Laboratories that develop artificial vision need a moving stand-in for a person who sees through an implant. A four-wheeled research rover with a camera does this job. The camera acts as the eye and turns like a head, an on-board computer coarsens its picture, and an operator drives by wireless from that picture alone.

Each laboratory adds its own sensors, changes its wiring and does its own repairs with hand tools. Spare sensor cable must stow on board. A spent drive battery must come out by hand, without tools and without removing other equipment. A stop control on top must halt the wheels while the computer keeps running, and knocks must not trip it.

The laboratories already use one computer: 154 × 114 × 53 mm, 1.3 kg, 12 V, up to 40 W, with M3 threads in its feet on a 110 × 72 mm rectangle.

This is a middle-priced product: cost matters, but less than easy alteration. The maker is a small robotics workshop with machine tools, printers and a sheet-metal bench. Local firms offer moulding, casting, extrusion, welding, rubber work, coating and circuit boards.

| Need | Target or limit |
|---|---|
| Yearly volume | 20 |
| Length × width × height | at most 350 × 340 × 320 mm |
| Mass without added sensors | at most 8 kg |
| Added sensors, on top | 1 kg |
| Speed, loaded, level floor | at least 0.6 m/s |
| Ramp, continuous | 1 in 12 |
| Turning on the spot, loaded, on carpet | 15 s in any minute |
| Ground clearance | at least 20 mm |
| Camera, left and right | at least 140° each way |
| Camera, up / down | at least 75° / 25° |
| Camera turning speed | at least 60°/s |
| Centre of view meets the floor | within 400 mm of the rover's front |
| Running time | at least 45 min |
| Drive supply | 12 V nominal |
| Vertical shock without tripping the stop | 25 g |
| Surroundings | dry, dusty, 5 to 35 °C |

**Design reasoning**

I start with weight. I expect about 7 kg, and take 7.2 kg plus the 1 kg of sensors for the loads: 8.2 × 9.81 = 80 N, or 20 N a wheel if shared evenly. For a wheel dropping off a threshold I use three times that, 60 N.

**Turning without steering room**

Large soft tyres suit carpet and door sills, so I take bought 110 × 60 mm model-truck tyres. At a wheelbase of 135 mm they stand 25 mm apart, which leaves length for a camera in front.

Steered wheels are the first alternative. Turned 30°, such a wheel spans 110 sin 30° + 60 cos 30° = 107 mm across instead of 60. About its own middle that makes the rover 353 mm wide, over the limit, and each driven wheel would need a pivot and a jointed shaft as well. So the wheels stay parallel and the rover skids round.

Skidding sets the motor torque. With friction of 0.8, half the wheelbase (67.5 mm) and half the track (123 mm), each wheel pushes 20 × 0.8 × 67.5/123 = 8.8 N. At 55 mm radius that is 0.48 N m. The ramp takes 80/12 = 6.7 N in all, 0.09 N m a wheel, and with carpet drag about 0.15.

One motor a side with a belt would need twice the torque from one unit. I use four 37 mm, 12 V gearmotors, rated 0.3 N m and limited to 0.6. Turning for 15 s at 1.9 A and driving for 45 s at about 0.75 A gives √(0.25 × 1.9² + 0.75 × 0.75²) = 1.15 A r.m.s., against 1.25 A rated.

The gearbox should not carry the wheel: the tyre's middle lies 34.5 mm beyond its face. A turned plate on the motor has a nose that reaches 37 mm from the gearbox and holds two bearings, the outer one exactly under the tyre's middle. A side force of 16 N at the floor then loads the bearings with 16 × 55/23.5 = 37 N, and the gearbox passes torque only.

The motor shaft stands 7 mm off the gearbox's centre, so the 37 mm gearbox reaches 25.5 mm from the wheel's axis. That sets the housing: 51.6 mm bore, 56 mm outside. It is turned from 6061, which carries the wheel without creep and takes heat from the motor plate. A landing wheel puts 60 N at 109 mm on its inner joint, 6.5 N m. The two M3 screws in tension sit 38 mm from the far edge of the joint and see about 85 N each.

**Two levels, and batteries between the wheels**

The computer and its battery need a tray of 178 × 184 mm, and the instruments one of 194 × 284 mm, 878 cm² together. On one level, after 100 mm for the camera, the limits leave 250 × 340 mm = 850 cm². So there are two trays, with undersides at 147 and 219 mm.

Below them a folded tub, 77 × 168 × 64 mm, joins two milled axle blocks. Each block has a spigot and a dowel, so the reamed tub sets the axles' alignment. The belly plate ties the blocks together below and carries the motor driver board down with it.

Two 12 V nickel packs lie crosswise on a deck over the tub, one for each axle and never in parallel. The wheels block a straight way out, so the heights are chosen for this move. With the straps off, a pack rises 16 mm, its underside at 112 mm over the 110 mm tyres. It moves 11 mm outward past the 42 mm wide side bracket, then slides out sideways. Its top is then at 138 mm, under the tray.

Each side bracket is one cranked 2 mm strip from the upper tray to thumb screws at the chassis. It holds the upper tray by a single M5 screw, so the tray could pitch. Two flat struts at the rear stop that. With 1.8 kg of equipment and sensors tripled to 53 N at mid-span, the tray's bending moment is 53 × 284/4 = 3.8 N m. Its front and rear rims alone (2 × 1.5 × 26²/6 = 338 mm³) see 11 MPa.

**Where the eye goes**

A camera level with the upper tray also fits under 320 mm. At 30° down, though, its view would meet the floor about 450 mm ahead of the rover. More tilt would cure that, but the mass would still sit 72 mm higher on a short wheelbase. I stand the camera on a shelf from the lower tray. Its lens drops to 200 mm at full down tilt and looks at the floor 330 mm ahead of the front.

Both axes use the same 20 mm geared stepper, 0.025 N m and 150°/s. Pan has 17 and 31 teeth, which gives 82°/s and about 0.04 N m. Head and yoke, about 90 g on a plastic ring of 35 mm radius with friction 0.3, need 0.01 N m plus acceleration. Tilt is direct: the head, about 40 g with its centre of mass within 10 mm of the axis, needs at most 0.04 × 9.81 × 0.01 = 0.004 N m. The head's leads pass through the hollow pivot and lie in a loose coil, so no slip ring is needed.

**Making twenty a year**

Twenty sets do not repay moulds. Trays, tub and brackets are laser-cut 5052, bent at an inside radius of one thickness, with clinched nuts so that screws go in from outside. Round parts that carry bearings or wheels are turned 6061. Rims, camera shells and the switch box are powder-printed PA12, which allows hollow shapes and snap edges. The converter's cover is a sawn 6063 channel that lifts off after two screws. A turned post on it stows spare cable.

The stop knob is hollow aluminium, 16 g, on a 5 g plunger and a 6 N switch: 6/(0.021 × 9.81) = 29 g to trip. In brass it would trip at 11 g. Pressed, it drops relays that part the motors from their bridges and brake them through resistors. The computer has its own battery and runs on.

The harness passes the sheets in oval grommets with 12 × 32 mm bores, large enough for its plugs. Leads to the belly plate and the camera's bottom have loops, so both are plugged up while open.

Assembly starts with tub, blocks and housings. Bearings, hub and plate are pressed together with a sleeve and an anvil that bear on the rings being seated. Deck, lower tray with camera, upper tray and brackets follow, then belly plate, wheels, bar and packs. Packs and bar come off again with all else in place.

**Check against the brief**

- Size: met, 318 × 306 × 282 mm.
- Mass: met. The budget is 6.8 kg; the sum of the pieces runs nearer 7.2, chiefly through the aluminium housings.
- 1 kg on top: met for bending, against a yield of about 160 MPa: 11 MPa in the tray, and 27 × 50/28 = 48 MPa where each side bracket cranks 50 mm outward. The side brackets' thumb screws sit in slots and hold by friction, so a load to one side is to be tested. The floor is nearly full, so added sensors mostly use the 3.2 mm holes in the rims.
- Speed: met, 0.68 m/s at rated torque and 0.86 unloaded.
- Ramp: met while driving. Halting on it is missed: there is no holding brake, so a stopped rover creeps, and there the stop does not halt the wheels. Both wheels of one axle need spring-applied brakes that open only for driving, each holding more than 6.7/2 × 0.055 = 0.18 N m at the wheel; their room, mass and current have to be worked out.
- Turning: 1.15 of 1.25 A by calculation; to be tested on carpet.
- Clearance: not shown yet. It is 25 mm under the belly screws' heads before the tyres sag, which leaves 5 mm for the sag; that has to be measured on the loaded rover.
- Camera: met, 160° each way, 90° up, 30° down, 80 and 150°/s. Beyond about 90° of pan the rover's own trays enter the picture. Steps are counted, with no encoder.
- Floor view: met, 330 mm.
- Running time: 2.2 Ah/(2 × 1.25 A) = 53 min for the drive. The computer's battery holds 14.8 × 3.6 = 53 Wh and gives (40 + 6)/0.9 = 51 W, so 62 min. Met with new cells at room temperature, provided that the ramp brakes draw less than 2.2/0.75 − 2.5 = 0.4 A from a pack; to be tested at 5 °C.
- Drive supply: met, 12 V.
- Computer: met for fit. With its battery it takes 114 + 37 = 151 of the lower tray's 178 mm, and its feet are screwed down on 110 × 72 mm.
- Spare cable: met, it winds on the post.
- Battery change: met, by hand, but the way out past bracket and tray support is only 1.5 mm wider than the pack, so packs must keep to size. Each pack charges alone on a bench charger.
- Alteration and repair: met with hand tools for boards, leads, wheel motors and wheels, which unplug or unscrew. Missed for the wheel bearings, pressed in with retaining compound, and for both camera motors, held by the bonded tilt shaft and pan pinion: motor plate with hub and bearings, yoke with head, and camera base with pan motor and pinion must be supplied as assembled spares.
- Stop under shock: 29 g by calculation at the switch's nominal 6 N. A switch that yields at 5 N would trip, so this is to be tested.
- Surroundings: the housings shield the motors. Open wheel bearings would take in dust, so both sizes must be ordered with a rubber seal on each side, which drags a little more; the parts list names only plain 6800 and 6801 so far. The camera and the converter's cover have open vents. Dust and heat are to be tested, above all the 12 V converter at full load.
- Cost: not costed; the pieces have to be priced at twenty a year before release.

The short wheelbase under two loaded trays is the price of the compact length. The controller limits acceleration to 2 m/s² and cuts the drive past 20° of pitch, which needs a tilt test. The stop brakes outside that limit, so its braking, by resistors and ramp brakes together, must be matched to the loaded rover's tipping point, at full speed down the ramp; that sum is still to be done, and may lengthen the stop.

The model that follows doesn't have these yet:

- Brakes for standing on a ramp: release waits for them.
- A stop that cannot tip the rover: release waits for it.

design.py (build123d, millimetres) builds the pieces and their assembly, and ends with product, the parts list, where each made piece names the folder of its shop programs. Its other words: bodies: what moves as one, the first standing still; joins: how the copies of a body hold; joints: a tree, each at 0 in the pose drawn; holds_by: the pair that keeps a setting, or hand, or load; stops: copies that meet at the end of a range; couples: gears, screws, belts and cables; rolls: how it runs on the floor; cables: drawn only; order: each copy with the way it comes from, and how far; show: about six seconds of the product at work; along: threaded on before the wire is fixed; carries: the load of its use; yearly: how many are made in a year; spec: the ratings, loads, sizes and flows of such a product; drives: what moves each axis; tools: tool points with their payload. Part 1 of 3:

FILE: design.py
"""A four-wheel-drive research rover with two trays and a pan-tilt camera. X forward, Y left, Z up."""

from functools import cache
from math import acos, cos, degrees, radians, sin, tan

from build123d import *


# ---- Stock and standard sizes
THIN, SHEET, PLATE = 1, 1.5, 2  # aluminium sheet, bent at an inside radius of one thickness
CORNER_GAP = 0.5
CLEAR = {2.2: 2.5, 2.9: 3.2, 3: 3.4, 4: 4.5, 5: 5.5}
CORE = {2.2: 1.7, 2.9: 2.3, 3: 2.5, 4: 3.3, 5: 4.2}
PITCH = {3: 0.5, 4: 0.7, 5: 0.8}
CLINCH = {3: (4.2, 6.3, 1.5), 4: (5.4, 7.9, 2), 5: (6.4, 8.7, 2)}  # shank, body, height
PAN_HEAD = {2.2: (4.2, 1.8), 2.9: (5.5, 2.4), 3: (5.6, 2.4), 4: (8, 3.1), 5: (9.5, 3.7)}
SINK_D = 6.72  # ISO 10642 M3
STUD_D = 4.2  # self-clinching standoff M3
INSERT_WALL = 1  # a heat-set insert's hole over its thread
WASHER_T, SPRING_WASHER_T = 0.8, 0.9  # M4
BOARD_T, BOARD_HOLE = 1.6, 3.2
GROMMET_SMALL, GROMMET_LARGE = (14, 10, 18), (16, 12, 20)  # hole, bore, flange
OVAL_L = 20  # the large grommet is oval: its bore of 12 x 32 passes every plug of the harness
SLIP = 0.06  # off the diameter of a turned or milled pilot

# ---- Wheels
WHEELBASE, TRACK = 135, 246
TYRE_D, TYRE_W, TYRE_CROWN, SHOULDER_R, SIDEWALL_R = 110, 60, 5, 12, 33
TYRE_WALL, BEAD_W, INSIDE_SHOULDER_R = 2, 5, 13
LUGS, LUG_L, LUG_W, LUG_H, LUG_END_H, LUG_FLANK, LUG_SWEEP = 20, 33, 2.4, 3.5, 0.5, 35, 21
INSERT_D, INSERT_BORE, INSERT_W = 99, 48, 38  # stretched over the rim, and squeezed into the tyre's shoulders
RIM_D, RIM_W, RIM_FLANGE_D, RIM_WALL = 50, 57, 56, 2
RIM_WEB, RIM_BOSS_D, RIM_SOCKET, RIM_RIBS = 3, 21, 8, 6
DISC_D, DISC_T = 55, 1.5
CATCHES, CATCH_L, CATCH_T, CATCH_ARC, CATCH_BARB, RIM_BEAD = 3, 10, 1.4, 22, 0.6, 0.8  # the disc snaps behind a bead in the rim
HEX_AF = 12  # hobby wheel hexagon
HUB_COLLAR_D, HUB_COLLAR_L, HUB_WAIST_D, HUB_BORE, HUB_BORE_L, HUB_SET_Z, HUB_THREAD = 14, 1, 11.8, 6.02, 15.5, 10, 10
AXLE_X, AXLE_Z = WHEELBASE / 2, TYRE_D / 2

# ---- Wheel drives; Z of these pieces runs outward along the axle
BLOCK_W, BLOCK_R, BLOCK_BACK = 28, 25, 29
BLOCK_BORE, BLOCK_PORT, BLOCK_FILLET, BLOCK_THREAD = 26, 19, 6.5, 7
BLOCK_BOLT_Z, BLOCK_BOLT_SEAT, BLOCK_COUNTERBORE = 17.5, 6, 8
SPIGOT_D, SPIGOT_L = 22, 3  # locates the block in the tub, and lines the motor leads' way
DOWEL_D, DOWEL_L, DOWEL_DEPTH, DOWEL_AT, DOWEL_HOLE_D = 3, 8, 5, (21, 10), 3.02  # clocks the block; over the axle, and along it
LUG_BACK, LUG_FRONT, LUG_TOP, STAY_SCREW_Z = -6, 2, 46, 94
HOUSING_D, HOUSING_L = 56, 79.5
HOUSING_BORE, HOUSING_WAIST, HOUSING_WAIST_L = 51.6, 49.2, 47  # round the gearbox, and round the motor
HOUSING_FLANGE, HOUSING_PORT, PILOT_L = 2.5, 21.5, 2.5
FLANGE_SCREW_R, FLANGE_SCREW_ANGLES = 19, (45, 135, 225, 315)
STEADY_Y, STEADY_ANGLE, STEADY_BOSS_D, STEADY_SEAT_R, STEADY_L, STEADY_NUT_H = 55, 14, 12, 30, 25, 4.7
SKID_D, SKID_L, SKID_ANGLE, SHOE_T = 12, 32, 35, 1.5
FACE_D, FACE_T, FACE_THREAD, NOSE_D, KEY_HOLE_D = 52.6, 5, 7.5, 25, 5  # motor plate
INNER_BEARING, OUTER_BEARING, BEARING_W, BEARING_PRESS = (10, 19), (12, 21), 5, 0.01  # 6800 and 6801: bore, outside
INNER_BEARING_Z, BEARING_RELIEF, NOSE_BORE = 8.5, 16.5, 19.3
GEARBOX_D, GEARBOX_L, MOTOR_D, MOTOR_L, MOTOR_OFFSET = 37, 24, 34.5, 70, 7  # 37D gearmotor
MOTOR_BOSS_D, MOTOR_BOSS_L, MOTOR_RING, MOTOR_PILOT_D = 12, 6, 31, 12.04
SHAFT_D, SHAFT_FLAT, SHAFT_L, SHAFT_FLAT_L = 6, 5.5, 22, 15.5
MOTOR_Y = BLOCK_W / 2 + HOUSING_L - FACE_T
NOSE_L = (TRACK + BEARING_W) / 2 - MOTOR_Y  # the outer bearing lies under the tyre's middle
HUB_Y = MOTOR_Y + INNER_BEARING_Z - 0.5
HUB_COLLAR_Z = MOTOR_Y + NOSE_L - HUB_Y
HUB_L = HUB_COLLAR_Z + HUB_COLLAR_L + RIM_SOCKET
STEADY_TIP_R = MOTOR_D / 2 - MOTOR_OFFSET * cos(radians(STEADY_ANGLE))

# ---- Chassis
TUB_L, TUB_W, TUB_H = WHEELBASE - 2 * BLOCK_BACK, 168, 64
BELLY_SCREW_X, BELLY_SCREW_Y, BELLY_THREAD, BELLY_GAP = 45.5, 8, 8, 0.5
LEAD_PORT_Y, LEAD_PORT_Z = -58, 80
DECK_L, DECK_W, DECK_LIP = 120, 180, 13
PACK_L, PACK_W, PACK_H, PACK_R, PACK_X, PACK_PLAY = 176, 47, 26, 11.5, 34, 0.5  # two rows of five 4/5 sub-C cells, 23 x 34, with tabs and wrap
PACK_CAP_L, PACK_WRAP = 13, 0.4
DIVIDER_L, DIVIDER_H, DIVIDER_Y, DIVIDER_SCREW_Y = 52, 15, 52, 18
STRAP_W, STRAP_T, STRAP_Y, STRAP_SLOT, STRAP_BAR = 20, 1, 42, 3, 3.5  # the bar is the deck's lip over the slot
PACK_SOCKET_X, PACK_SOCKET_Y, PACK_STUD_Y, PACK_EAR_T = 51, -68, 10, 2
PACK_SOCKET, PACK_PLUG, PACK_PLUG_NOSE = (14, 12, 7), (10, 10.2, 5.2), (7, 9, 4)  # XT30: length, width, height
DRIVER_L, DRIVER_W, DRIVER_INSET, DRIVER_LIFT = 64, 132, 4, 8
BELLY_Z = AXLE_Z - BLOCK_R - SHEET
DECK_Z = BELLY_Z + SHEET + BELLY_GAP + TUB_H
PACK_Z = DECK_Z + SHEET

# ---- Trays and brackets
LOWER_L, LOWER_W, LOWER_H, LOWER_Z = 178, 184, 27, 147
UPPER_L, UPPER_W, UPPER_H, UPPER_Z = 194, 284, 26, 219
LOWER_ROW_Z, UPPER_ROW_Z, RIM_HOLE_D = 163, 234, 3.2  # the rows of holes in the rims
LOWER_SIDE_HOLE_X, UPPER_SIDE_HOLE_X, UPPER_END_HOLES_Y = 71, 80, (14, 46, 117)
BRACKET_W, BRACKET_SCREW_X, BRACKET_FOOT_Y, BRACKET_KNEE_Z, BRACKET_END_Z = 42, 13, 104, 124, 96
THUMB_X, THUMB_Z, THUMB_D, THUMB_H, SLOT_L = 14, 107, 13, 4, 17
CRADLE_TOP_Z, CRADLE_KNEE_Z, CRADLE_HEEL_Z = 119, 95, 76
CRADLE_END_Z, CRADLE_SCREW_Z = 52, 62
FRONT_W, FRONT_H, FRONT_SCREW_Y, FRONT_SLOT_L = 158, 42, 60, 19
STAY_W, STAY_END_Z = 22, 87
STAY_FOOT_X, STAY_SCREWS_X = 43, (49, 59)
STRUT_OUTLINE = ((72, 156), (84, 156), (84, 161), (122, 219), (122, 241), (91, 241), (91, 219))  # Y, Z
STRUT_LOW_Y, STRUT_TOP_Y, SPACER_L = 78, (99, 114), 8
SHELF_BACK, SHELF_R, SHELF_SCREWS = 48, 44, ((56, -22), (56, 22), (78, -22), (78, 22))
RISER = (-65, 78)  # the harness's way through the lower tray
CAMERA_LEAD_D, LEAD_RUN, LEAD_CLIPS = 5, (12, -14.5), (35, 45)  # the camera's lead turns here under the tray, between a clip at this X and one at this Y
TUNNEL_Z, GAP_Z = LOWER_Z - 5, UPPER_Z - 10  # the harness runs under each tray at these heights
COMPUTER_L, COMPUTER_W, COMPUTER_H, COMPUTER_R, COMPUTER_X = 114, 154, 50, 20, -14
BATTERY_L, BATTERY_W, BATTERY_H, BATTERY_X = 37, 150, 32, 63.5
FOOT_H, BATTERY_FOOT_H, FOOT_Y, COMPUTER_FOOT_X = 3, 5, 55, 36
COMPUTER_PORTS, PORT_Z = (-50, -33, -16, 1, 18, 35), 32  # over the tray's rim
FLOOR_Z = UPPER_Z + SHEET

# ---- Equipment of the upper tray
BAR_W, BAR_H, BAR_L, BAR_X, BAR_Y = 25, 45, 195, -4, -33
BAR_WALL, BAR_LIFT, CAP_T, CAP_PLUG, CAP_SCREW, CAP_THREAD = 2, 0.5, 1.5, 9, 4.5, 8
BAR_PORT, ACCESS_D, POST_THREAD = (BAR_X, 35), 9, 10
BAR_FRONT_HOLE, BAR_TOP_HOLE_Y = (33, 253.5), 45  # Y, Z; they let the converter's warmth out
CONVERTER_L, CONVERTER_W, CONVERTER_Y, CONVERTER_LIFT, CONVERTER_HOLES = 134, 19, -54, 6, ((-63, 0), (20, 0), (63, 0))
POST_Y, POST_Z, POST_D, POST_L, POST_HEAD_D, POST_RIM, POST_DOME = -116, 246, 12, 37, 37, 4, 7
BOX_L, BOX_W, BOX_H, BOX_X, BOX_Y = 62, 128, 41, -57, 64
SOCKET_Y, SOCKET_PITCH, BOX_SCREW_Y = 52, 25, 38  # DE-9 sockets and cover screws, from the box's middle
CONTROLLER_L, CONTROLLER_W, CONTROLLER_INSET, CONTROLLER_LIFT, BOX_PORT = 56, 66, 4, 6, (-62, 12)
CAN_D, CAN_L, CAN_X, CAN_Y, CAN_Z = 50, 42, -43, -53, 251.5
CAN_BEAD_D, CAN_BEAD_L = 53, 5
CAN_BORE, CAN_END, CAN_SCREWS, CAN_PORT, CAN_PORT_D = 43, 3, (10, 30), 20, 7
SPEAKER_D, SPEAKER_SEAT = 45, 2
SADDLE_L, SADDLE_W, SADDLE_H = 27, 28, 10
ADAPTER_L, ADAPTER_W, ADAPTER_H, ADAPTER_X, ADAPTER_Y = 20, 50, 32, -82, -105
ADAPTER_JACK_D, ADAPTER_JACK_Z, ADAPTER_SEAM_Z = 3.5, 22, 28
ADAPTER_SCREW_Y, LEAD_HOLE_D, PLUG_HOLE_D = 17, 8, 18  # a USB-A plug passes the larger hole
PUCK_D, PUCK_H, PUCK_X, PUCK_Y = 58, 9.5, 39, 35
PUCK_SCREW_X = 18
FOAM_L, FOAM_W, FOAM_H, FOAM_X, FOAM_Y = 75, 88, 38, 48, -94
VENT_L, VENT_W, VENT_X, VENT_Y, VENT_HOLE_D, VENT_PITCH = 54, 54, 3, 108, 4, 6
VENT_MARGIN, VENT_CORNER, RIVET_D = 4.5, 14, 3
SWITCH_L, SWITCH_W, SWITCH_H, SWITCH_X, SWITCH_Y = 60, 56, 31.5, 63, 101
SWITCH_WALL, SWITCH_LID, SWITCH_SCREW_INSET, SWITCH_PORT = 2, 3, 6, (65, 105)
RIDGES = ((-3, 9, 6), (13, 7, 5.5))  # X, radius, height over the lid
RIDGE_L, NAME_L, NAME_H, NAME_Z = 24, 52, 7.5, 24.5
ROCKER_Y, PANEL_Z = 16, 15.5
KNOB_X, KNOB_Y, KNOB_D, KNOB_NECK_D, KNOB_H, KNOB_CAP_H = 52, 88, 25, 19.5, 23, 9
COLLAR_D, COLLAR_RING_H, SLEEVE_D, COLLAR_H = 21.5, 4, 16, 10
BUSH_D, BUSH_PITCH, PLUNGER_D, STOP_TRAVEL, KNOB_SKIRT, KNOB_THREAD, PLUNGER_STUD_L = 12, 0.75, 6, 2.5, 11, 7, 5.5
LID_Z = FLOOR_Z + SWITCH_H
KNOB_LIFT = SWITCH_LID + COLLAR_RING_H + STOP_TRAVEL + 0.6  # over the lid's underside; the switch bottoms before the knob does

# ---- Camera; heights count from its underside
CAMERA_X, PAN_POSE, TILT_POSE = 142, 4, -10
PAN_RANGE, TILT_UP, TILT_DOWN = 160, 90, 30
BASE_ROWS = ((0, 53, 47, 43), (8, 53.5, 47, 43.5), (16, 52.5, 47, 43.5), (23, 48.5, 46.5, 43), (27, 43.5, 45, 41))  # Z, front radius, back, half width there
BASE_H, BASE_CORNER, SEAT_R, SEAT_Z = 27, 9, 39.5, 28
BASE_WALL, SHELL, PRINT_GAP = 2.4, 2, 0.3
WELL_R, DECK_UNDER = 33, 18.5
WINDOW_W, WINDOW_H, WINDOW_Z, WINDOW_T, WINDOW_BACKING = 70, 10, 17.5, 3, 1.5
VENT_SLOTS, VENT_SLOT_PITCH = 4, 3.2
BASE_SCREWS, BASE_BOSS_Z = ((36, 24), (36, -24), (-39, 16), (-39, -16)), 4.6
MOUNT_SCREWS = ((36, 0), (-18, 24), (-18, -24))  # camera bracket triangle 59, 59, 48
CAMERA_PORT, CAMERA_NOTCH, SHELF_NOTCH = (-36, -33), 5.5, 12  # the lead is laid in from the side
LEAD_CLIP, FINE_LEAD_D = (-14, -20), 1.2
CAMERA_BOARD_L, CAMERA_BOARD_W, CAMERA_BOARD_AT, CAMERA_BOARD_INSET = 54, 46, (0, -13, 6.5), 3.5
TABLE_R, TABLE_T = 36.5, 4
MODULE, PINION_TEETH, WHEEL_TEETH, BACKLASH, PINION_W, WHEEL_W = 0.8, 17, 31, 0.1, 5, 6
PIVOT_D, PIVOT_BORE, PIVOT_L, PIVOT_PILOT_D, PIVOT_PILOT_L, CLIP_D, CLIP_T, WHEEL_SCREW_R = 14, 9, 13, 12, 2, 12, 1.3, 8.9
FLAG_R, FLAG_Z, SENSOR_PITCH = 28.5, 24.5, 18
STEPPER_D, STEPPER_L, STEPPER_OFFSET, STEPPER_EARS, EAR_T = 20, 16, 5, 25, 0.8  # 20 mm geared stepper
STEPPER_SHAFT_D, STEPPER_SHAFT_L, STEPPER_FLATS, STEPPER_BOSS_D = 4, 8.7, 2.5, 7
YOKE_ROWS = ((32, -36, 36, 35.5), (36, -31, 35.5, 32.5), (43, -24, 38, 29.5), (53, -17, 42, 27.5), (66, -11, 44, 26.5), (82, -7, 44, 25))  # Z, back, front, half width
YOKE_FLOOR, ARM_R, ARM_FRONT_LEAN, ARM_BACK_LEAN, YOKE_FRONT_R, YOKE_BACK_R, YOKE_DISH_R = 35.5, 14, 9, 30, 7, 12, 9
YOKE_SCREWS = ((-8, 21), (15, 21))
TILT_X, TILT_Z = 14, 66
HEAD_W, DRUM_R, DRUM_CROWN, HOOD_R, HOOD_CROWN, HOOD_ANGLES = 30, 20.5, 3, 23.5, 5.5, (-38, 96)
BEZEL_D, BEZEL_X, FOCUS_D, FOCUS_X, FOCUS_L, APERTURE_D, FOCUS_FLUTES = 22, 23.5, 17.5, 25, 5, 8, 16
TRUNNION_D, TRUNNION_BORE, TILT_MOTOR_Y, HEAD_SCREWS = 12, 8.5, -8.5, ((2, 13.5), (2, -13.5))
KEY_BOSS_D, PEG_D, PEG_R, PEG_ANGLE, OVERTRAVEL = 8, 4, 11, 215, 2
IMAGER_W, IMAGER_X, LENS_D = 20, 8, 12  # M12 board camera
PINION_SLOT = STEPPER_SHAFT_D + 0.05, STEPPER_FLATS + 0.05  # slides on the shaft's flats
BOND_GAP = 0.1  # on the tilt shaft's diameter and flats, filled with epoxy
GEAR_CENTRES = MODULE * (PINION_TEETH + WHEEL_TEETH) / 2
YOKE_Z = SEAT_Z + TABLE_T
CLIP_GROOVE_Z = DECK_UNDER - SEAT_Z - 0.4

UP, DOWN = (Align.CENTER, Align.CENTER, Align.MIN), (Align.CENTER, Align.CENTER, Align.MAX)
X, Y, Z = Vector(1, 0, 0), Vector(0, 1, 0), Vector(0, 0, 1)
BOTH = (-1, 1)


def polar(r, angle, centre=(0, 0)):
    return centre[0] + r * cos(radians(angle)), centre[1] + r * sin(radians(angle))


def corners(length, width, inset, centre=(0, 0)):
    return [(centre[0] + a * (length / 2 - inset), centre[1] + b * (width / 2 - inset)) for a in BOTH for b in BOTH]


def at_z(points, z):
    return [(x, y, z) for x, y in points]


def outward(angle):
    return Vector(*polar(1, angle))


def on(point, way, across=None):
    """The place at point whose Z looks along way."""
    return Location(Plane(point, x_dir=across, z_dir=way))


# ---- Hole patterns that several pieces share
FLANGE_SCREWS = [polar(FLANGE_SCREW_R, a) for a in FLANGE_SCREW_ANGLES]
MOTOR_THREADS = [polar(MOTOR_RING / 2, a, (-MOTOR_OFFSET, 0)) for a in range(90, 450, 60)]
MOTOR_SCREWS = MOTOR_THREADS[:4]
DRIVER_SCREWS = corners(DRIVER_L, DRIVER_W, DRIVER_INSET) + [(a * (DRIVER_L / 2 - DRIVER_INSET), 0) for a in BOTH]
BELLY_SCREWS = [(a * BELLY_SCREW_X, b * BELLY_SCREW_Y) for a in BOTH for b in BOTH]
DECK_SCREWS = [(0, b * DIVIDER_Y + c * DIVIDER_SCREW_Y) for b in BOTH for c in BOTH]
PACK_STUDS = [(a * PACK_SOCKET_X, PACK_SOCKET_Y + b * PACK_STUD_Y) for a in (1, -1) for b in BOTH]
CONVERTER_SCREWS = [(BAR_X - y, CONVERTER_Y + x) for x, y in CONVERTER_HOLES]
CONTROLLER_SCREWS = corners(CONTROLLER_L, CONTROLLER_W, CONTROLLER_INSET, (BOX_X, BOX_Y))
BOX_POSTS = [(BOX_X, BOX_Y + b * BOX_SCREW_Y) for b in BOTH]
STAY_SCREWS = [(a * x, 0) for a in (1, -1) for x in STAY_SCREWS_X]
COMPUTER_FEET = [(COMPUTER_X + a * COMPUTER_FOOT_X, b * FOOT_Y) for a in BOTH for b in BOTH]
BATTERY_FEET = [(BATTERY_X, b * FOOT_Y) for b in BOTH]
BAR_SCREWS = [(BAR_X, BAR_Y + b * (BAR_L / 2 - CAP_SCREW)) for b in BOTH]
SADDLE_SCREWS = [(CAN_X - z, CAN_Y) for z in CAN_SCREWS]
ADAPTER_SCREWS = [(ADAPTER_X, ADAPTER_Y + b * ADAPTER_SCREW_Y) for b in BOTH]
PUCK_SCREWS = [(PUCK_X + a * PUCK_SCREW_X, PUCK_Y) for a in BOTH]
SWITCH_SCREWS = [p for k, p in enumerate(corners(SWITCH_L, SWITCH_W, SWITCH_SCREW_INSET)) if k != 1]
VENT_RIVETS = corners(VENT_L, VENT_W, VENT_MARGIN)
CAMERA_BOARD_SCREWS = corners(CAMERA_BOARD_L, CAMERA_BOARD_W, CAMERA_BOARD_INSET, CAMERA_BOARD_AT)
PAN_MOTOR_SCREWS = [(a * STEPPER_EARS / 2, GEAR_CENTRES + STEPPER_OFFSET) for a in BOTH]
SENSOR_SCREWS = [(FLAG_R, b * SENSOR_PITCH / 2) for b in BOTH]
WHEEL_SCREWS = [polar(WHEEL_SCREW_R, a) for a in (30, 150, 270)]
TABLE_SCREWS = [(x, b * y) for b in BOTH for x, y in YOKE_SCREWS]
TILT_MOTOR_SCREWS = [(-STEPPER_OFFSET, TILT_MOTOR_Y, a * STEPPER_EARS / 2) for a in BOTH]


# ---- Features
def pins(points, way, d, length, mode=Mode.ADD):
    with Locations(*[on(p, way) for p in points]):
        Cylinder(d / 2, length, align=UP, mode=mode)


def holes(points, way, d, depth):
    pins(points, way, d, depth, Mode.SUBTRACT)


def drilled(points, way, d, depth):
    """Blind holes that end in the drill's point."""
    holes(points, way, d, depth)
    with Locations(*[on(Vector(p) + way * depth, way) for p in points]):
        Cone(d / 2, 0, 0.3 * d, align=UP, mode=Mode.SUBTRACT)


def tapped(points, way, m, depth):
    drilled(points, way, CORE[m], depth + 4 * PITCH[m])
    holes(points, way, m, depth)


def mouths(points, way, d, size):
    """Lead-in chamfers or countersinks of 90 degrees on holes of diameter d."""
    with Locations(*[on(p, way) for p in points]):
        Cone(d / 2 + size, d / 2, size, align=UP, mode=Mode.SUBTRACT)


def ovals(points, way, along, d):
    """Holes of width d through sheet, for the large grommet."""
    with BuildSketch(*[Plane(on(p, way, along)) for p in points]) as oval:
        SlotCenterToCenter(OVAL_L, d)
    extrude(oval.sketch, SHEET, both=True, mode=Mode.SUBTRACT)


def turned(profile, rounds=()):
    """A half section (radius, Z) for a revolve about Z; rounds: (corner, radius)."""
    with BuildSketch(Plane.XZ) as section:
        Polygon(*profile, align=None)
        for corner, radius in rounds:
            fillet(section.vertices().sort_by_distance((*corner, 0))[0], radius)
    return section.sketch


def bent(path, t):
    """The section of a strip of thickness t whose middle follows path."""
    points = [Vector(p) for p in path]
    ways = [(b - a).normalized() for a, b in zip(points, points[1:])]
    normals = [Z.cross(w) for w in ways]
    mitres = [(a + b) / (1 + a.dot(b)) * t / 2 for a, b in zip(normals[:1] + normals, normals + normals[-1:])]
    with BuildSketch() as section:
        Polygon(*[p - m for p, m in zip(points, mitres)], *[p + m for p, m in zip(points, mitres)][::-1], align=None)
        for p, m, a, b in zip(points[1:], mitres[1:], ways, ways[1:]):
            inside = m if a.cross(b).Z > 0 else -m
            fillet(section.vertices().sort_by_distance(p + inside)[0], t)
            fillet(section.vertices().sort_by_distance(p - inside)[0], 2 * t)
    return section.sketch


def folded_box(length, width, height, t):
    """A floor with four flanges, closed corners and corner reliefs."""
    relief = 2.5 * t
    with BuildPart() as box:
        for plane, across, along in ((Plane.XZ, length, width), (Plane.YZ, width, length)):
            side = (across - t) / 2
            with BuildSketch(plane):
                add(bent(((-side, height), (-side, t / 2), (side, t / 2), (side, height)), t))
            extrude(amount=along / 2 - relief, both=True)
        with Locations(*[(a * (length - t) / 2, 0, 2 * t) for a in BOTH]):
            Box(t, width - 2 * (t + CORNER_GAP), height - 2 * t, align=UP)
        with Locations(*[(0, b * (width - t) / 2, 2 * t) for b in BOTH]):
            Box(length, t, height - 2 * t, align=UP)
    return box.part


def gear_outline(teeth):
    pitch_r = MODULE * teeth / 2
    base_r, tip_r, root_r = pitch_r * cos(radians(20)), pitch_r + MODULE, pitch_r - 1.25 * MODULE
    involute = lambda r: degrees(tan(acos(base_r / r)) - acos(base_r / r))
    half = lambda r: 90 / teeth - degrees(BACKLASH / 2 / pitch_r) + involute(pitch_r) - involute(max(r, base_r))
    radii = [root_r + (tip_r - root_r) * k / 5 for k in range(6)]
    with BuildSketch() as outline:
        with BuildLine():
            for k in range(teeth):
                mid, after = 360 * k / teeth, 360 * (k + 1) / teeth
                for b in BOTH:
                    Spline(*[polar(r, mid + b * half(r)) for r in radii])
                ThreePointArc(*[polar(tip_r, mid + b * half(tip_r)) for b in (-1, 0, 1)])
                ThreePointArc(polar(root_r, mid + half(root_r)), polar(root_r, (mid + after) / 2), polar(root_r, after - half(root_r)))
        make_face()
    return outline.sketch


# ---- Wheels
def tread(inset, shoulder):
    """The tyre's half section from SIDEWALL_R outward, inset under the lugs' tops."""
    top, side = TYRE_D / 2 - inset, TYRE_W / 2 - max(inset - LUG_H, 0)
    with BuildSketch(Plane.XZ) as section:
        with BuildLine():
            ThreePointArc((top - TYRE_CROWN, -side), (top, 0), (top - TYRE_CROWN, side))
            Polyline((top - TYRE_CROWN, side), (SIDEWALL_R, side), (SIDEWALL_R, -side), (top - TYRE_CROWN, -side))
        make_face()
        fillet(section.vertices().group_by(Axis.X)[-1], shoulder)
    return section.sketch


def make_tyre():
    side, bead, seat, lip = TYRE_W / 2, RIM_W / 2 - RIM_WALL, RIM_D / 2, RIM_FLANGE_D / 2 + PRINT_GAP
    both_sides = lambda points: turned(points + [(r, -z) for r, z in points[::-1]])
    crown = Wire(tread(LUG_H, SHOULDER_R).edges().filter_by(GeomType.CIRCLE))
    with BuildPart() as lug:  # a ridge that sweeps back from the crown and runs out on the shoulder
        for way in (k / 11 for k in range(12)):
            along, high = 0.5 + way * LUG_L / crown.length, LUG_H - (LUG_H - LUG_END_H) * way**6
            root = LUG_W / 2 + (high + 0.8) * tan(radians(LUG_FLANK))
            with BuildSketch(Plane(Rot(0, 0, LUG_SWEEP * (1 - way) ** 1.5) * on(crown @ along, crown % along, Y))):
                Polygon((-root, 0.8), (-LUG_W / 2, -high), (LUG_W / 2, -high), (root, 0.8), align=None)
        loft()
    with BuildPart() as tyre:
        revolve(tread(LUG_H, SHOULDER_R) + both_sides([(seat, bead), (lip, bead), (lip, side - 2), (SIDEWALL_R, side)]), Axis.Z)
        revolve(tread(LUG_H + TYRE_WALL, INSIDE_SHOULDER_R) + both_sides([(seat, bead - BEAD_W), (SIDEWALL_R, side - TYRE_WALL)]), Axis.Z, mode=Mode.SUBTRACT)
        with PolarLocations(0, LUGS):
            add(lug.part)
        with PolarLocations(0, LUGS, 180 / LUGS):
            add(lug.part.mirror(Plane.XY))
    return tyre.part


def make_tyre_insert():
    with BuildPart() as insert:
        Cylinder(INSERT_D / 2, INSERT_W)
        Hole(INSERT_BORE / 2)
    return insert.part


def make_rim():
    seat, flange, side = RIM_D / 2, RIM_FLANGE_D / 2, RIM_W / 2
    web = HUB_Y + HUB_L - TRACK / 2
    bore, catch = seat - RIM_WALL, side - CATCH_L
    half = [(bore, side), (flange, side), (flange, side - RIM_WALL), (seat, side - RIM_WALL)]
    with BuildPart() as rim:
        revolve(turned(half + [(r, -z) for r, z in half[::-1]]), Axis.Z)
        revolve(turned(((bore, catch - RIM_BEAD), (bore, catch + 3 * RIM_BEAD), (bore - RIM_BEAD, catch + RIM_BEAD), (bore - RIM_BEAD, catch))), Axis.Z)
        with Locations((flange, 0, side)):
            Box(8, 6, 0.8, align=DOWN, mode=Mode.SUBTRACT)  # a notch to prise the disc off
        pins([(0, 0, web)], Z, RIM_D - RIM_WALL, RIM_WEB)
        pins([(0, 0, web)], -Z, RIM_BOSS_D, RIM_SOCKET)
        with Locations((0, 0, web)), PolarLocations(seat / 2 + 3, RIM_RIBS):
            Box(seat - 8, RIM_WALL, RIM_SOCKET - 1, align=DOWN)
        with BuildSketch(Plane.XY.offset(web)):
            RegularPolygon((HEX_AF + PRINT_GAP) / 2, 6, major_radius=False, rotation=30)
        extrude(amount=-RIM_SOCKET, mode=Mode.SUBTRACT)
        mouths([(0, 0, web - RIM_SOCKET)], Z, HEX_AF, 1.5)
        Hole(CLEAR[4] / 2)
    return rim.part


def make_hub_disc():
    bead = RIM_D / 2 - RIM_WALL - RIM_BEAD
    arm, barb, tip = bead - 0.2, bead + CATCH_BARB, -CATCH_L - 3
    with BuildPart() as catch:
        revolve(turned(((arm - CATCH_T, 0), (arm, 0), (arm, 0.2 - CATCH_L), (barb, -CATCH_L - CATCH_BARB), (barb, tip + 1.5), (arm, tip), (arm - CATCH_T, tip))), Axis.Z, CATCH_ARC)
    with BuildPart() as disc:
        Cylinder(DISC_D / 2, DISC_T, align=UP)
        with PolarLocations(0, CATCHES):
            add(catch.part)
    return disc.part


def make_wheel_hub():
    inner, outer = [(bore + BEARING_PRESS) / 2 for bore, _ in (INNER_BEARING, OUTER_BEARING)]
    waist, collar, step, seat = HUB_WAIST_D / 2, HUB_COLLAR_D / 2, BEARING_W + 1, HUB_COLLAR_Z - BEARING_W
    with BuildPart() as hub:
        revolve(turned(((0, 0), (inner - 0.4, 0), (inner, 0.4), (inner, step), (waist - 0.4, step), (waist, step + 0.4), (waist, seat - 0.5), (outer, seat), (outer, HUB_COLLAR_Z),
                        (collar, HUB_COLLAR_Z), (collar, HUB_L - 0.8), (collar - 0.8, HUB_L), (0, HUB_L))), Axis.Z)
        with BuildSketch(Plane.XY.offset(HUB_L)):
            Circle(HUB_COLLAR_D)
            RegularPolygon(HEX_AF / 2, 6, major_radius=False, rotation=30, mode=Mode.SUBTRACT)
        extrude(amount=-RIM_SOCKET, mode=Mode.SUBTRACT)
        drilled([(0, 0, 0)], Z, HUB_BORE, HUB_BORE_L)
        mouths([(0, 0, 0)], Z, HUB_BORE, 0.4)
        tapped([(0, 0, HUB_L)], -Z, 4, HUB_THREAD)
        holes([(0, 0, HUB_SET_Z)], X, 4, HUB_COLLAR_D)
    return hub.part


# ---- Wheel drives
def make_motor_plate():
    """Its nose holds both wheel bearings, so the gearbox passes torque only."""
    rim, nose, pilot, bore, relief = (FACE_D - SLIP) / 2, NOSE_D / 2, MOTOR_PILOT_D / 2, NOSE_BORE / 2, BEARING_RELIEF / 2
    inner, outer = [(d - BEARING_PRESS) / 2 for _, d in (INNER_BEARING, OUTER_BEARING)]
    floor, shoulder = INNER_BEARING_Z, NOSE_L - BEARING_W
    with BuildPart() as plate:
        revolve(turned(((pilot + 0.4, 0), (rim - 0.4, 0), (rim, 0.4), (rim, FACE_T), (nose, FACE_T), (nose, NOSE_L - 0.5), (nose - 0.5, NOSE_L), (outer + 0.4, NOSE_L), (outer, NOSE_L - 0.4),
                        (outer, shoulder), (bore, shoulder), (bore, floor + BEARING_W + 0.6), (inner, floor + BEARING_W), (inner, floor), (relief, floor), (relief, floor - 2), (pilot, floor - 2), (pilot, 0.4))), Axis.Z)
        holes(at_z(MOTOR_SCREWS, FACE_T), -Z, CLEAR[3], FACE_T)
        mouths(at_z(MOTOR_SCREWS, FACE_T), -Z, CLEAR[3], (SINK_D - CLEAR[3]) / 2)
        for angle in FLANGE_SCREW_ANGLES:
            tapped([(*polar(rim, angle), FACE_T / 2)], -outward(angle), 3, FACE_THREAD)
        holes([(0, 0, HUB_Y + HUB_SET_Z - MOTOR_Y)], X, KEY_HOLE_D, NOSE_D)  # the way to the hub's set screw
    return plate.part


@cache
def make_motor_housing_a():
    """Carries the wheel, and leads the motor's heat from the plate to its skin and to the axle block."""
    outside, bore, waist, port, recess = HOUSING_D / 2, HOUSING_BORE / 2, HOUSING_WAIST / 2, HOUSING_PORT / 2, FACE_D / 2
    ledge, pilot = HOUSING_L - FACE_T, (BLOCK_BORE - SLIP) / 2
    with BuildPart() as housing:
        revolve(turned(((port, -PILOT_L), (pilot - 0.5, -PILOT_L), (pilot, 0.5 - PILOT_L), (pilot, 0), (outside, 0), (outside, HOUSING_L), (recess + 0.4, HOUSING_L), (recess, HOUSING_L - 0.4), (recess, ledge),
                        (bore, ledge), (bore, HOUSING_WAIST_L + 2), (waist, HOUSING_WAIST_L), (waist, HOUSING_FLANGE), (port, HOUSING_FLANGE)), [((outside, 0), 1.5), ((waist, HOUSING_FLANGE), 1.5)]), Axis.Z)
        holes(at_z(FLANGE_SCREWS, 0), Z, CLEAR[3], HOUSING_FLANGE)
        for angle in FLANGE_SCREW_ANGLES:
            holes([(0, 0, ledge + FACE_T / 2)], outward(angle), CLEAR[3], HOUSING_D)
        holes([(0, 0, STEADY_Y - BLOCK_W / 2)], outward(STEADY_ANGLE), 5, HOUSING_D)
    return housing.part


def make_motor_housing_b():
    with BuildPart() as housing:
        add(mirror(make_motor_housing_a(), Plane.XZ, mode=Mode.PRIVATE))
    return housing.part


def make_skid_saddle():
    """Lies on the housing under the steady screw's nut. The origin is on the axle, in that screw's plane."""
    seat, way = HOUSING_D / 2, outward(STEADY_ANGLE)
    with BuildPart() as saddle:
        with Locations(polar(seat, -SKID_ANGLE)):
            Cylinder(SKID_D / 2, SKID_L)
        fillet(saddle.edges().filter_by(GeomType.CIRCLE), 2.5)
        with BuildSketch(Plane.XZ.rotated((0, 0, -SKID_ANGLE))), Locations((seat, 0)):
            Rectangle(2 * SHOE_T, STEADY_BOSS_D - 1)
        revolve(axis=Axis.Z, revolution_arc=SKID_ANGLE + STEADY_ANGLE)
        pins([way * STEADY_SEAT_R], -way, STEADY_BOSS_D, STEADY_BOSS_D)
        Hole(seat)
        holes([(0, 0, 0)], way, CLEAR[5], HOUSING_D)
    return saddle.part


def block_outline(back=BLOCK_BACK):
    """The axle block seen along the axle: X outward, Y up."""
    with BuildSketch() as outline:
        Circle(BLOCK_R)
        Rectangle(back, 2 * BLOCK_R, align=(Align.MAX, Align.CENTER))
        with Locations((LUG_BACK, 0)):
            Rectangle(LUG_FRONT - LUG_BACK, LUG_TOP, align=(Align.MIN, Align.MIN))
        fillet([outline.vertices().sort_by_distance((x, BLOCK_R, 0))[0] for x in (LUG_BACK, LUG_FRONT)], BLOCK_FILLET)
    return outline.sketch


def make_axle_block():
    side = BLOCK_W / 2
    with BuildPart() as block:
        extrude(block_outline(), side, both=True)
        Hole(BLOCK_BORE / 2)
        for b in BOTH:
            mouths([(0, 0, b * side)], Z * -b, BLOCK_BORE, 0.5)
            tapped(at_z(FLANGE_SCREWS, b * side), Z * -b, 3, BLOCK_THREAD)
        pins([(-BLOCK_BACK, 0, 0)], -X, SPIGOT_D - SLIP, SPIGOT_L)
        chamfer(block.edges().group_by(Axis.X)[0], 0.5)
        holes([(0, 0, 0)], -X, BLOCK_PORT, BLOCK_BACK + SPIGOT_L)
        mouths([(-BLOCK_BACK - SPIGOT_L, 0, 0)], X, BLOCK_PORT, 0.5)
        drilled([(-BLOCK_BACK, *DOWEL_AT)], X, DOWEL_D - BEARING_PRESS, DOWEL_DEPTH + 1)
        bolts = [(BLOCK_BOLT_SEAT, b * BLOCK_BOLT_Z, 0) for b in BOTH]
        holes(bolts, X, BLOCK_COUNTERBORE, BLOCK_R)
        holes(bolts, -X, CLEAR[4], BLOCK_BOLT_SEAT + BLOCK_BACK)
        holes([(LUG_FRONT, STAY_SCREW_Z - AXLE_Z, 0)], -X, 4, LUG_FRONT - LUG_BACK)
        tapped([(BELLY_SCREW_X - AXLE_X, -BLOCK_R, b * BELLY_SCREW_Y) for b in BOTH], Y, 4, BELLY_THREAD)
    return block.part


# ---- Chassis
def make_chassis_tub(reaming=0):
    """Drawn top down, as it is folded; on the rover it is open below. reaming: what the laser leaves in the axles' seats."""
    back, side, axle = -TUB_L / 2, -TUB_W / 2, DECK_Z - AXLE_Z
    with BuildPart() as tub:
        add(folded_box(TUB_L, TUB_W, TUB_H, SHEET))
        holes([(back, 0, axle)], X, SPIGOT_D - reaming, TUB_L)
        for a in BOTH:
            holes([(0, a * DOWEL_AT[1], axle - DOWEL_AT[0])], X * a, DOWEL_HOLE_D - reaming, TUB_L)
        holes([(back, 0, axle + b * BLOCK_BOLT_Z) for b in BOTH], X, CLINCH[4][0], TUB_L)
        holes([(a * THUMB_X, side, DECK_Z - CRADLE_SCREW_Z) for a in BOTH], Y, CLINCH[4][0], TUB_W)
        holes(at_z(DECK_SCREWS, 0), Z, CLINCH[4][0], SHEET)
        ovals([(a * back, -LEAD_PORT_Y, DECK_Z - LEAD_PORT_Z) for a in BOTH], X, Y, GROMMET_LARGE[0])
        ovals([(0, 0, 0)], Z, Y, GROMMET_LARGE[0])
    return tub.part


def make_belly_plate():
    """Ties the axle blocks together, and comes down with the driver board on it."""
    with BuildPart() as plate:
        with BuildSketch() as outline:
            Rectangle(TUB_L, TUB_W)
            Rectangle(2 * BELLY_SCREW_X + 12, BLOCK_W - 1)
            fillet(outline.vertices(), 2)
        extrude(amount=SHEET)
        holes(at_z(BELLY_SCREWS, 0), Z, CLEAR[4], SHEET)
        holes(at_z(DRIVER_SCREWS, 0), Z, STUD_D, SHEET)
    return plate.part


def make_battery_deck():
    with BuildPart() as deck:
        add(folded_box(DECK_L, DECK_W, DECK_LIP, SHEET))
        holes(at_z(DECK_SCREWS, 0), Z, CLEAR[4], SHEET)
        holes(at_z(PACK_STUDS, 0), Z, 3, SHEET)
        ovals([(0, 0, 0)], Z, Y, GROMMET_LARGE[2] + 1)
        with BuildSketch(Plane.YZ), Locations(*[(b * STRAP_Y, DECK_LIP - STRAP_BAR - STRAP_SLOT / 2) for b in BOTH]):
            SlotCenterToCenter(STRAP_W, STRAP_SLOT)
        extrude(amount=DECK_L, both=True, mode=Mode.SUBTRACT)
    return deck.part


def make_pack_divider():
    """Keeps the packs apart, and the harness's way between them open"""
    wall = PACK_X - PACK_W / 2 - PACK_PLAY - SHEET / 2
    with BuildPart() as divider:
        with BuildSketch(Plane.XZ):
            add(bent(((-wall, DIVIDER_H), (-wall, SHEET / 2), (wall, SHEET / 2), (wall, DIVIDER_H)), SHEET))
        extrude(amount=DIVIDER_L / 2, both=True)
        fillet(divider.edges().filter_by(Axis.X).group_by(Axis.Z)[-1], 4)
        holes([(0, b * DIVIDER_SCREW_Y, 0) for b in BOTH], Z, CLEAR[4], SHEET)
    return divider.part


def make_cradle():
    """Y is outward from the tub's side wall, Z up from the lower end."""
    heel, knee = PLATE / 2, BRACKET_FOOT_Y - TUB_W / 2 - PLATE / 2
    with BuildPart() as cradle:
        with BuildSketch(Plane.YZ):
            add(bent([(y, z - CRADLE_END_Z) for y, z in ((heel, CRADLE_END_Z), (heel, CRADLE_HEEL_Z), (knee, CRADLE_KNEE_Z), (knee, CRADLE_TOP_Z))], PLATE))
        extrude(amount=BRACKET_W / 2, both=True)
        fillet(cradle.edges().filter_by(Axis.Y), 2)
        holes([(a * THUMB_X, 0, CRADLE_SCREW_Z - CRADLE_END_Z) for a in BOTH], Y, CLEAR[4], PLATE)
        holes([(a * THUMB_X, 0, THUMB_Z - CRADLE_END_Z) for a in BOTH], Y, CLINCH[4][0], knee + PLATE)
    return cradle.part


# ---- Trays and brackets
def make_side_bracket():
    """Y is outward from the lower tray's rim, Z up from that tray's underside."""
    top, foot = (UPPER_W - LOWER_W) / 2, BRACKET_FOOT_Y - LOWER_W / 2
    path = ((foot, BRACKET_END_Z), (foot, BRACKET_KNEE_Z), (0, LOWER_Z), (0, LOWER_Z + LOWER_H), (top, UPPER_Z), (top, UPPER_Z + UPPER_H))
    with BuildPart() as bracket:
        with BuildSketch(Plane.YZ):
            add(bent([(y + PLATE / 2, z - LOWER_Z) for y, z in path], PLATE))
        extrude(amount=BRACKET_W / 2, both=True)
        fillet(bracket.edges().filter_by(Axis.Y), 2)
        holes([(0, top, UPPER_ROW_Z - LOWER_Z)] + [(a * BRACKET_SCREW_X, 0, LOWER_ROW_Z - LOWER_Z) for a in BOTH], Y, CLEAR[5], PLATE)
        with BuildSketch(Plane.XZ.offset(-foot)):
            with Locations((0, THUMB_Z + 2 - LOWER_Z)), GridLocations(THUMB_X, 0, 3, 1):
                SlotOverall(SLOT_L, CLEAR[4], rotation=90)
        extrude(amount=-PLATE, mode=Mode.SUBTRACT)
    return bracket.part


def make_lower_tray():
    row, end, side = LOWER_ROW_Z - LOWER_Z, LOWER_L / 2, LOWER_W / 2
    with BuildPart() as tray:
        add(folded_box(LOWER_L, LOWER_W, LOWER_H, SHEET))
        holes([(a * BRACKET_SCREW_X, -side, row) for a in BOTH], Y, CLINCH[5][0], LOWER_W)
        holes([(a * LOWER_SIDE_HOLE_X, -side, row) for a in BOTH], Y, RIM_HOLE_D, LOWER_W)
        holes([(end, b * FRONT_SCREW_Y, row) for b in BOTH], -X, CLINCH[4][0], SHEET)
        holes([(-end, b * STRUT_LOW_Y, row) for b in BOTH], X, CLINCH[4][0], SHEET)
        holes(at_z([*STAY_SCREWS, *SHELF_SCREWS], 0), Z, CLINCH[4][0], SHEET)
        holes(at_z(COMPUTER_FEET + BATTERY_FEET, 0), Z, CLEAR[3], SHEET)
        ovals(at_z([RISER], 0), Z, X, GROMMET_LARGE[0])
    return tray.part


def vent_window():
    with BuildSketch() as window:
        RectangleRounded(VENT_L - 2 * VENT_MARGIN, VENT_W - 2 * VENT_MARGIN, VENT_CORNER)
    return window.sketch


def make_upper_tray():
    row, end, side = UPPER_ROW_Z - UPPER_Z, UPPER_L / 2, UPPER_W / 2
    floor = {CLEAR[3]: BOX_POSTS + BAR_SCREWS + SADDLE_SCREWS + ADAPTER_SCREWS + PUCK_SCREWS + [(SWITCH_X + x, SWITCH_Y + y) for x, y in SWITCH_SCREWS],
             STUD_D: CONTROLLER_SCREWS + CONVERTER_SCREWS,
             RIVET_D + 0.2: [(VENT_X + x, VENT_Y + y) for x, y in VENT_RIVETS],
             LEAD_HOLE_D: [(CAN_X - CAN_PORT, CAN_Y)],
             PLUG_HOLE_D: [(ADAPTER_X, ADAPTER_Y), (PUCK_X, PUCK_Y)],
             GROMMET_SMALL[0]: [SWITCH_PORT]}
    with BuildPart() as tray:
        add(folded_box(UPPER_L, UPPER_W, UPPER_H, SHEET))
        holes([(0, -side, row)], Y, CLINCH[5][0], UPPER_W)
        holes([(a * UPPER_SIDE_HOLE_X, -side, row) for a in BOTH], Y, RIM_HOLE_D, UPPER_W)
        holes([(end, b * y, row) for b in BOTH for y in UPPER_END_HOLES_Y], -X, RIM_HOLE_D, SHEET)
        holes([(-end, b * y, row) for b in BOTH for y in UPPER_END_HOLES_Y[:2]], X, RIM_HOLE_D, SHEET)
        holes([(-end, b * y, row) for b in BOTH for y in STRUT_TOP_Y], X, CLINCH[4][0], SHEET)
        for d, points in floor.items():
            holes(at_z(points, 0), Z, d, SHEET)
        for port, along in ((BOX_PORT, X), (BAR_PORT, Y)):
            ovals([(*port, 0)], Z, along, GROMMET_LARGE[0])
        extrude(Pos(VENT_X, VENT_Y) * vent_window(), SHEET, mode=Mode.SUBTRACT)
    return tray.part


def make_front_plate():
    with BuildPart() as plate:
        with BuildSketch():
            RectangleRounded(FRONT_W, FRONT_H, 1.5, align=(Align.CENTER, Align.MIN))
            with Locations((0, LOWER_ROW_Z - LOWER_Z + FRONT_SLOT_L / 2 - 3)), GridLocations(2 * FRONT_SCREW_Y, 0, 2, 1):
                SlotOverall(FRONT_SLOT_L, CLEAR[4], rotation=90, mode=Mode.SUBTRACT)
        extrude(amount=PLATE)
    return plate.part


def make_stay():
    """X is outward from the axle block's lug, Z up from the lower tray's underside."""
    lug = AXLE_X + LUG_FRONT
    with BuildPart() as stay:
        with BuildSketch(Plane.XZ):
            add(bent(((PLATE / 2, STAY_END_Z - LOWER_Z), (PLATE / 2, -PLATE / 2), (STAY_FOOT_X - lug, -PLATE / 2)), PLATE))
        extrude(amount=STAY_W / 2, both=True)
        holes([(0, 0, STAY_SCREW_Z - LOWER_Z)], X, CLEAR[4], PLATE)
        holes([(x - lug, 0, 0) for x in STAY_SCREWS_X], -Z, CLEAR[4], PLATE)
    return stay.part


def make_rear_strut():
    """The origin is the lower screw."""
    local = lambda y, z: (y - STRUT_LOW_Y, z - LOWER_ROW_Z)
    with BuildPart() as strut:
        with BuildSketch() as outline:
            Polygon(*[local(y, z) for y, z in STRUT_OUTLINE], align=None)
            fillet(outline.vertices(), 3)
            with Locations((0, 0), *[local(y, UPPER_ROW_Z) for y in STRUT_TOP_Y]):
                Circle(CLEAR[4] / 2, mode=Mode.SUBTRACT)
        extrude(amount=PLATE)
    return strut.part


def lead_notch(width):
    with BuildSketch(mode=Mode.PRIVATE) as notch:
        SlotCenterPoint((CAMERA_PORT[0], -SHELF_R), CAMERA_PORT, width)
    return notch.sketch


def make_camera_shelf():
    """The origin is on the pan axis."""
    with BuildPart() as shelf:
        with BuildSketch() as outline:
            Circle(SHELF_R)
            Rectangle(CAMERA_X - SHELF_BACK, 2 * SHELF_R - 8, align=(Align.MAX, Align.CENTER))
            with Locations((AXLE_X + LUG_FRONT + 2 * PLATE - CAMERA_X, 0)):
                Rectangle(SHELF_R, STAY_W + 4, align=(Align.MAX, Align.CENTER), mode=Mode.SUBTRACT)
            fillet(outline.vertices().filter_by(lambda v: v.X < 0), 3)
            with Locations(*[(x - CAMERA_X, y) for x, y in SHELF_SCREWS]):
                Circle(CLEAR[4] / 2, mode=Mode.SUBTRACT)
            with Locations(*MOUNT_SCREWS):
                Circle(CLEAR[3] / 2, mode=Mode.SUBTRACT)
            add(lead_notch(SHELF_NOTCH), mode=Mode.SUBTRACT)
        extrude(amount=PLATE)
    return shelf.part


# ---- Equipment of the upper tray
def make_cross_bar():
    """A channel that lifts off its two caps and lays the converter board open. The origin is the middle of the open underside."""
    floor, tops = FLOOR_Z + BAR_LIFT, [(0, y - BAR_Y, BAR_H) for x, y in BAR_SCREWS]
    with BuildPart() as bar:
        with BuildSketch(Plane.XZ):
            Rectangle(BAR_W, BAR_H, align=(Align.CENTER, Align.MIN))
            Rectangle(BAR_W - 2 * BAR_WALL, BAR_H - BAR_WALL, align=(Align.CENTER, Align.MIN), mode=Mode.SUBTRACT)
        extrude(amount=BAR_L / 2, both=True)
        holes(tops, -Z, CLEAR[3], BAR_WALL)
        mouths(tops, -Z, CLEAR[3], (SINK_D - CLEAR[3]) / 2)
        holes([(0, BAR_TOP_HOLE_Y - BAR_Y, BAR_H)], -Z, RIM_HOLE_D, BAR_WALL)
        holes([(BAR_W / 2, BAR_FRONT_HOLE[0] - BAR_Y, BAR_FRONT_HOLE[1] - floor)], -X, RIM_HOLE_D, BAR_WALL)
        holes([(-BAR_W / 2, POST_Y - BAR_Y, POST_Z - floor)], X, CLEAR[4], BAR_WALL)
        holes([(BAR_W / 2, POST_Y - BAR_Y, POST_Z - floor)], -X, ACCESS_D, BAR_WALL)
    return bar.part


def plug_outline():
    with BuildSketch() as outline, Locations((0, -BAR_WALL / 2)):
        RectangleRounded(BAR_W - 2 * BAR_WALL - 0.3, BAR_H + BAR_LIFT - BAR_WALL, 2)
    return outline.sketch

def make_bar_cap():
    """Stands on the tray and carries the bar; Y is up."""
    foot = -(BAR_H + BAR_LIFT) / 2
    with BuildPart() as cap:
        Box(BAR_W, BAR_H + BAR_LIFT, CAP_T, align=DOWN)
        extrude(plug_outline(), CAP_PLUG)
        chamfer(cap.edges().group_by(Axis.Z)[-1], 0.5)
        tapped([(0, foot, CAP_SCREW)], Y, 3, CAP_THREAD)
        tapped([(0, -foot - BAR_WALL, CAP_SCREW)], -Y, 3, CAP_THREAD)
    return cap.part


def make_cable_post():
    stem, head, back = POST_D / 2, POST_HEAD_D / 2, POST_L - POST_RIM
    with BuildPart() as post:
        revolve(turned(((0, 0), (stem - 0.5, 0), (stem, 0.5), (stem, back - POST_DOME), (head, back), (head, POST_L - 0.5), (head - 0.5, POST_L), (0, POST_L)),
                       [((stem, back - POST_DOME), 4), ((head, back), 2)]), Axis.Z)
        tapped([(0, 0, 0)], Z, 4, POST_THREAD)
    return post.part


def make_controller_cover():
    """Drawn lid down, as it is folded."""
    with BuildPart() as cover:
        add(folded_box(BOX_L, BOX_W, BOX_H, THIN))
        with BuildSketch():
            with GridLocations(0, 2 * SOCKET_Y, 1, 2):
                RectangleRounded(18, 9.5, 2)  # DE-9 shell
                with GridLocations(SOCKET_PITCH, 0, 2, 1):
                    Circle(BOARD_HOLE / 2)
            with GridLocations(0, 2 * BOX_SCREW_Y, 1, 2):
                Circle(CLEAR[3] / 2)
        extrude(amount=THIN, mode=Mode.SUBTRACT)
    return cover.part


def make_speaker_can():
    outside, bead, bore, seat, neck = CAN_D / 2, CAN_BEAD_D / 2, CAN_BORE / 2, SPEAKER_D / 2 + 0.1, CAN_L - CAN_BEAD_L
    with BuildPart() as can:
        revolve(turned(((0, 0), (outside - 0.5, 0), (outside, 0.5), (outside, neck - 3), (bead, neck), (bead, CAN_L), (seat + 0.4, CAN_L), (seat, CAN_L - 0.4), (seat, CAN_L - SPEAKER_SEAT),
                        (bore, CAN_L - SPEAKER_SEAT), (bore, CAN_END), (0, CAN_END)), [((bead, CAN_L), 2), ((bead, neck), 3)]), Axis.Z)
        holes([(0, 0, z) for z in CAN_SCREWS], X, 3, outside + 1)
        holes([(0, 0, CAN_PORT)], X, CAN_PORT_D, outside + 1)
    return can.part


def make_can_saddle():
    with BuildPart() as saddle:
        Box(SADDLE_L, SADDLE_W, SADDLE_H, align=UP)
        fillet(saddle.edges().filter_by(Axis.Z), 2)
        holes([(-SADDLE_L, 0, CAN_Z - FLOOR_Z)], X, CAN_D, 2 * SADDLE_L)
        holes([(CAN_PORT - z, 0, 0) for z in CAN_SCREWS], Z, CLEAR[3], SADDLE_H)
        pins([(0, 0, -SHEET - 1)], Z, CAN_PORT_D - 0.4, SHEET + 1.5 + CAN_Z - FLOOR_Z - CAN_BORE / 2)  # lines the lead's way through tray and can
        Hole(2)
    return saddle.part


def make_vent_plate():
    inside = vent_window().face().outer_wire().offset_2d(-VENT_HOLE_D / 2 + 0.5)
    grid = [((i + j % 2 / 2) * VENT_PITCH, j * VENT_PITCH * sin(radians(60)), 0) for i in range(-5, 5) for j in range(-5, 6)]
    with BuildPart() as plate:
        with BuildSketch():
            RectangleRounded(VENT_L, VENT_W, 3)
            with Locations(*VENT_RIVETS):
                Circle(RIVET_D / 2 + 0.1, mode=Mode.SUBTRACT)
            with Locations(*filter(Face(inside).is_inside, grid)):
                Circle(VENT_HOLE_D / 2, mode=Mode.SUBTRACT)
        extrude(amount=THIN)
    return plate.part


def make_foam_block():
    with BuildPart() as block:
        Box(FOAM_L, FOAM_W, FOAM_H, align=UP)
    return block.part


def make_switch_box():
    back, ridge_y = -SWITCH_L / 2, SWITCH_W / 2 - RIDGE_L / 2 - 3
    with BuildPart() as box:
        Box(SWITCH_L, SWITCH_W, SWITCH_H, align=UP)
        fillet(box.edges().filter_by(Axis.Z), 3)
        fillet(box.edges().group_by(Axis.Z)[-1], 2.5)
        for x, r, high in RIDGES:
            with BuildPart() as ridge:
                with Locations((x, ridge_y, SWITCH_H + high - r)):
                    Cylinder(r, RIDGE_L, rotation=(90, 0, -90))
                fillet(ridge.edges().filter_by(GeomType.CIRCLE), 2)
        Box(SWITCH_L - 2 * SWITCH_WALL, SWITCH_W - 2 * SWITCH_WALL, SWITCH_H - SWITCH_LID, align=UP, mode=Mode.SUBTRACT)
        pins(at_z(SWITCH_SCREWS, 0), Z, 9, SWITCH_H - SWITCH_LID)
        holes(at_z(SWITCH_SCREWS, 0), Z, CORE[2.9], 10)
        holes([(KNOB_X - SWITCH_X, KNOB_Y - SWITCH_Y, SWITCH_H)], -Z, BUSH_D + PRINT_GAP, SWITCH_LID)
        with Locations((back, ROCKER_Y, PANEL_Z)):
            Box(2 * SWITCH_WALL, 12.9, 19.2, mode=Mode.SUBTRACT)  # rocker switch cut-out
    return box.part


def make_name_plate():
    with BuildPart() as plate:
        with BuildSketch():
            RectangleRounded(NAME_L, NAME_H, 0.5)
        extrude(amount=THIN)
    return plate.part


def make_stop_knob():
    neck, cap, skirt, under = KNOB_NECK_D / 2, KNOB_D / 2, SLEEVE_D / 2 + 0.15, KNOB_H - KNOB_CAP_H
    with BuildPart() as knob:
        revolve(turned(((skirt + 0.3, 0), (neck - 0.3, 0), (neck, 0.3), (neck, under), (cap, under + 1.5), (cap, KNOB_H), (0, KNOB_H), (0, KNOB_SKIRT), (skirt, KNOB_SKIRT), (skirt, 0.3)),
                       [((cap, KNOB_H), 3.5), ((cap, under + 1.5), 2)]), Axis.Z)
        tapped([(0, 0, KNOB_SKIRT)], Z, 4, KNOB_THREAD)
    return knob.part


def make_knob_collar():
    bore, ring, sleeve = BUSH_D / 2, COLLAR_D / 2, SLEEVE_D / 2
    with BuildPart() as collar:
        revolve(turned(((bore, 0), (ring, 0), (ring, COLLAR_RING_H), (sleeve, COLLAR_RING_H), (sleeve, COLLAR_H - 0.5), (sleeve - 0.5, COLLAR_H), (bore, COLLAR_H)), [((ring, COLLAR_RING_H), 1)]), Axis.Z)
    return collar.part


# ---- Camera
def base_plan(r, back, half, corner):
    with BuildSketch() as plan:
        with BuildLine():
            ThreePointArc((0, -r), (r, 0), (0, r))
            for b in BOTH:
                TangentArc((0, b * r), (-back, b * half), tangent=(-1, 0))
            Line((-back, half), (-back, -half))
        make_face()
        fillet(plan.vertices().group_by(Axis.X)[0], corner)
    return plan.sketch


@cache
def base_body(inset):
    with BuildPart() as body:
        loft([Pos(0, 0, z) * base_plan(r - inset, back - inset, half - inset, BASE_CORNER - inset) for z, r, back, half in BASE_ROWS])
    return body.part


def window_prism(gap):
    with BuildPart() as prism:
        with BuildSketch(Plane.YZ):
            with Locations((0, WINDOW_Z)):
                SlotOverall(WINDOW_W + 2 * gap, WINDOW_H + 2 * gap)
        extrude(amount=BASE_ROWS[1][1] + 5)
    return prism.part
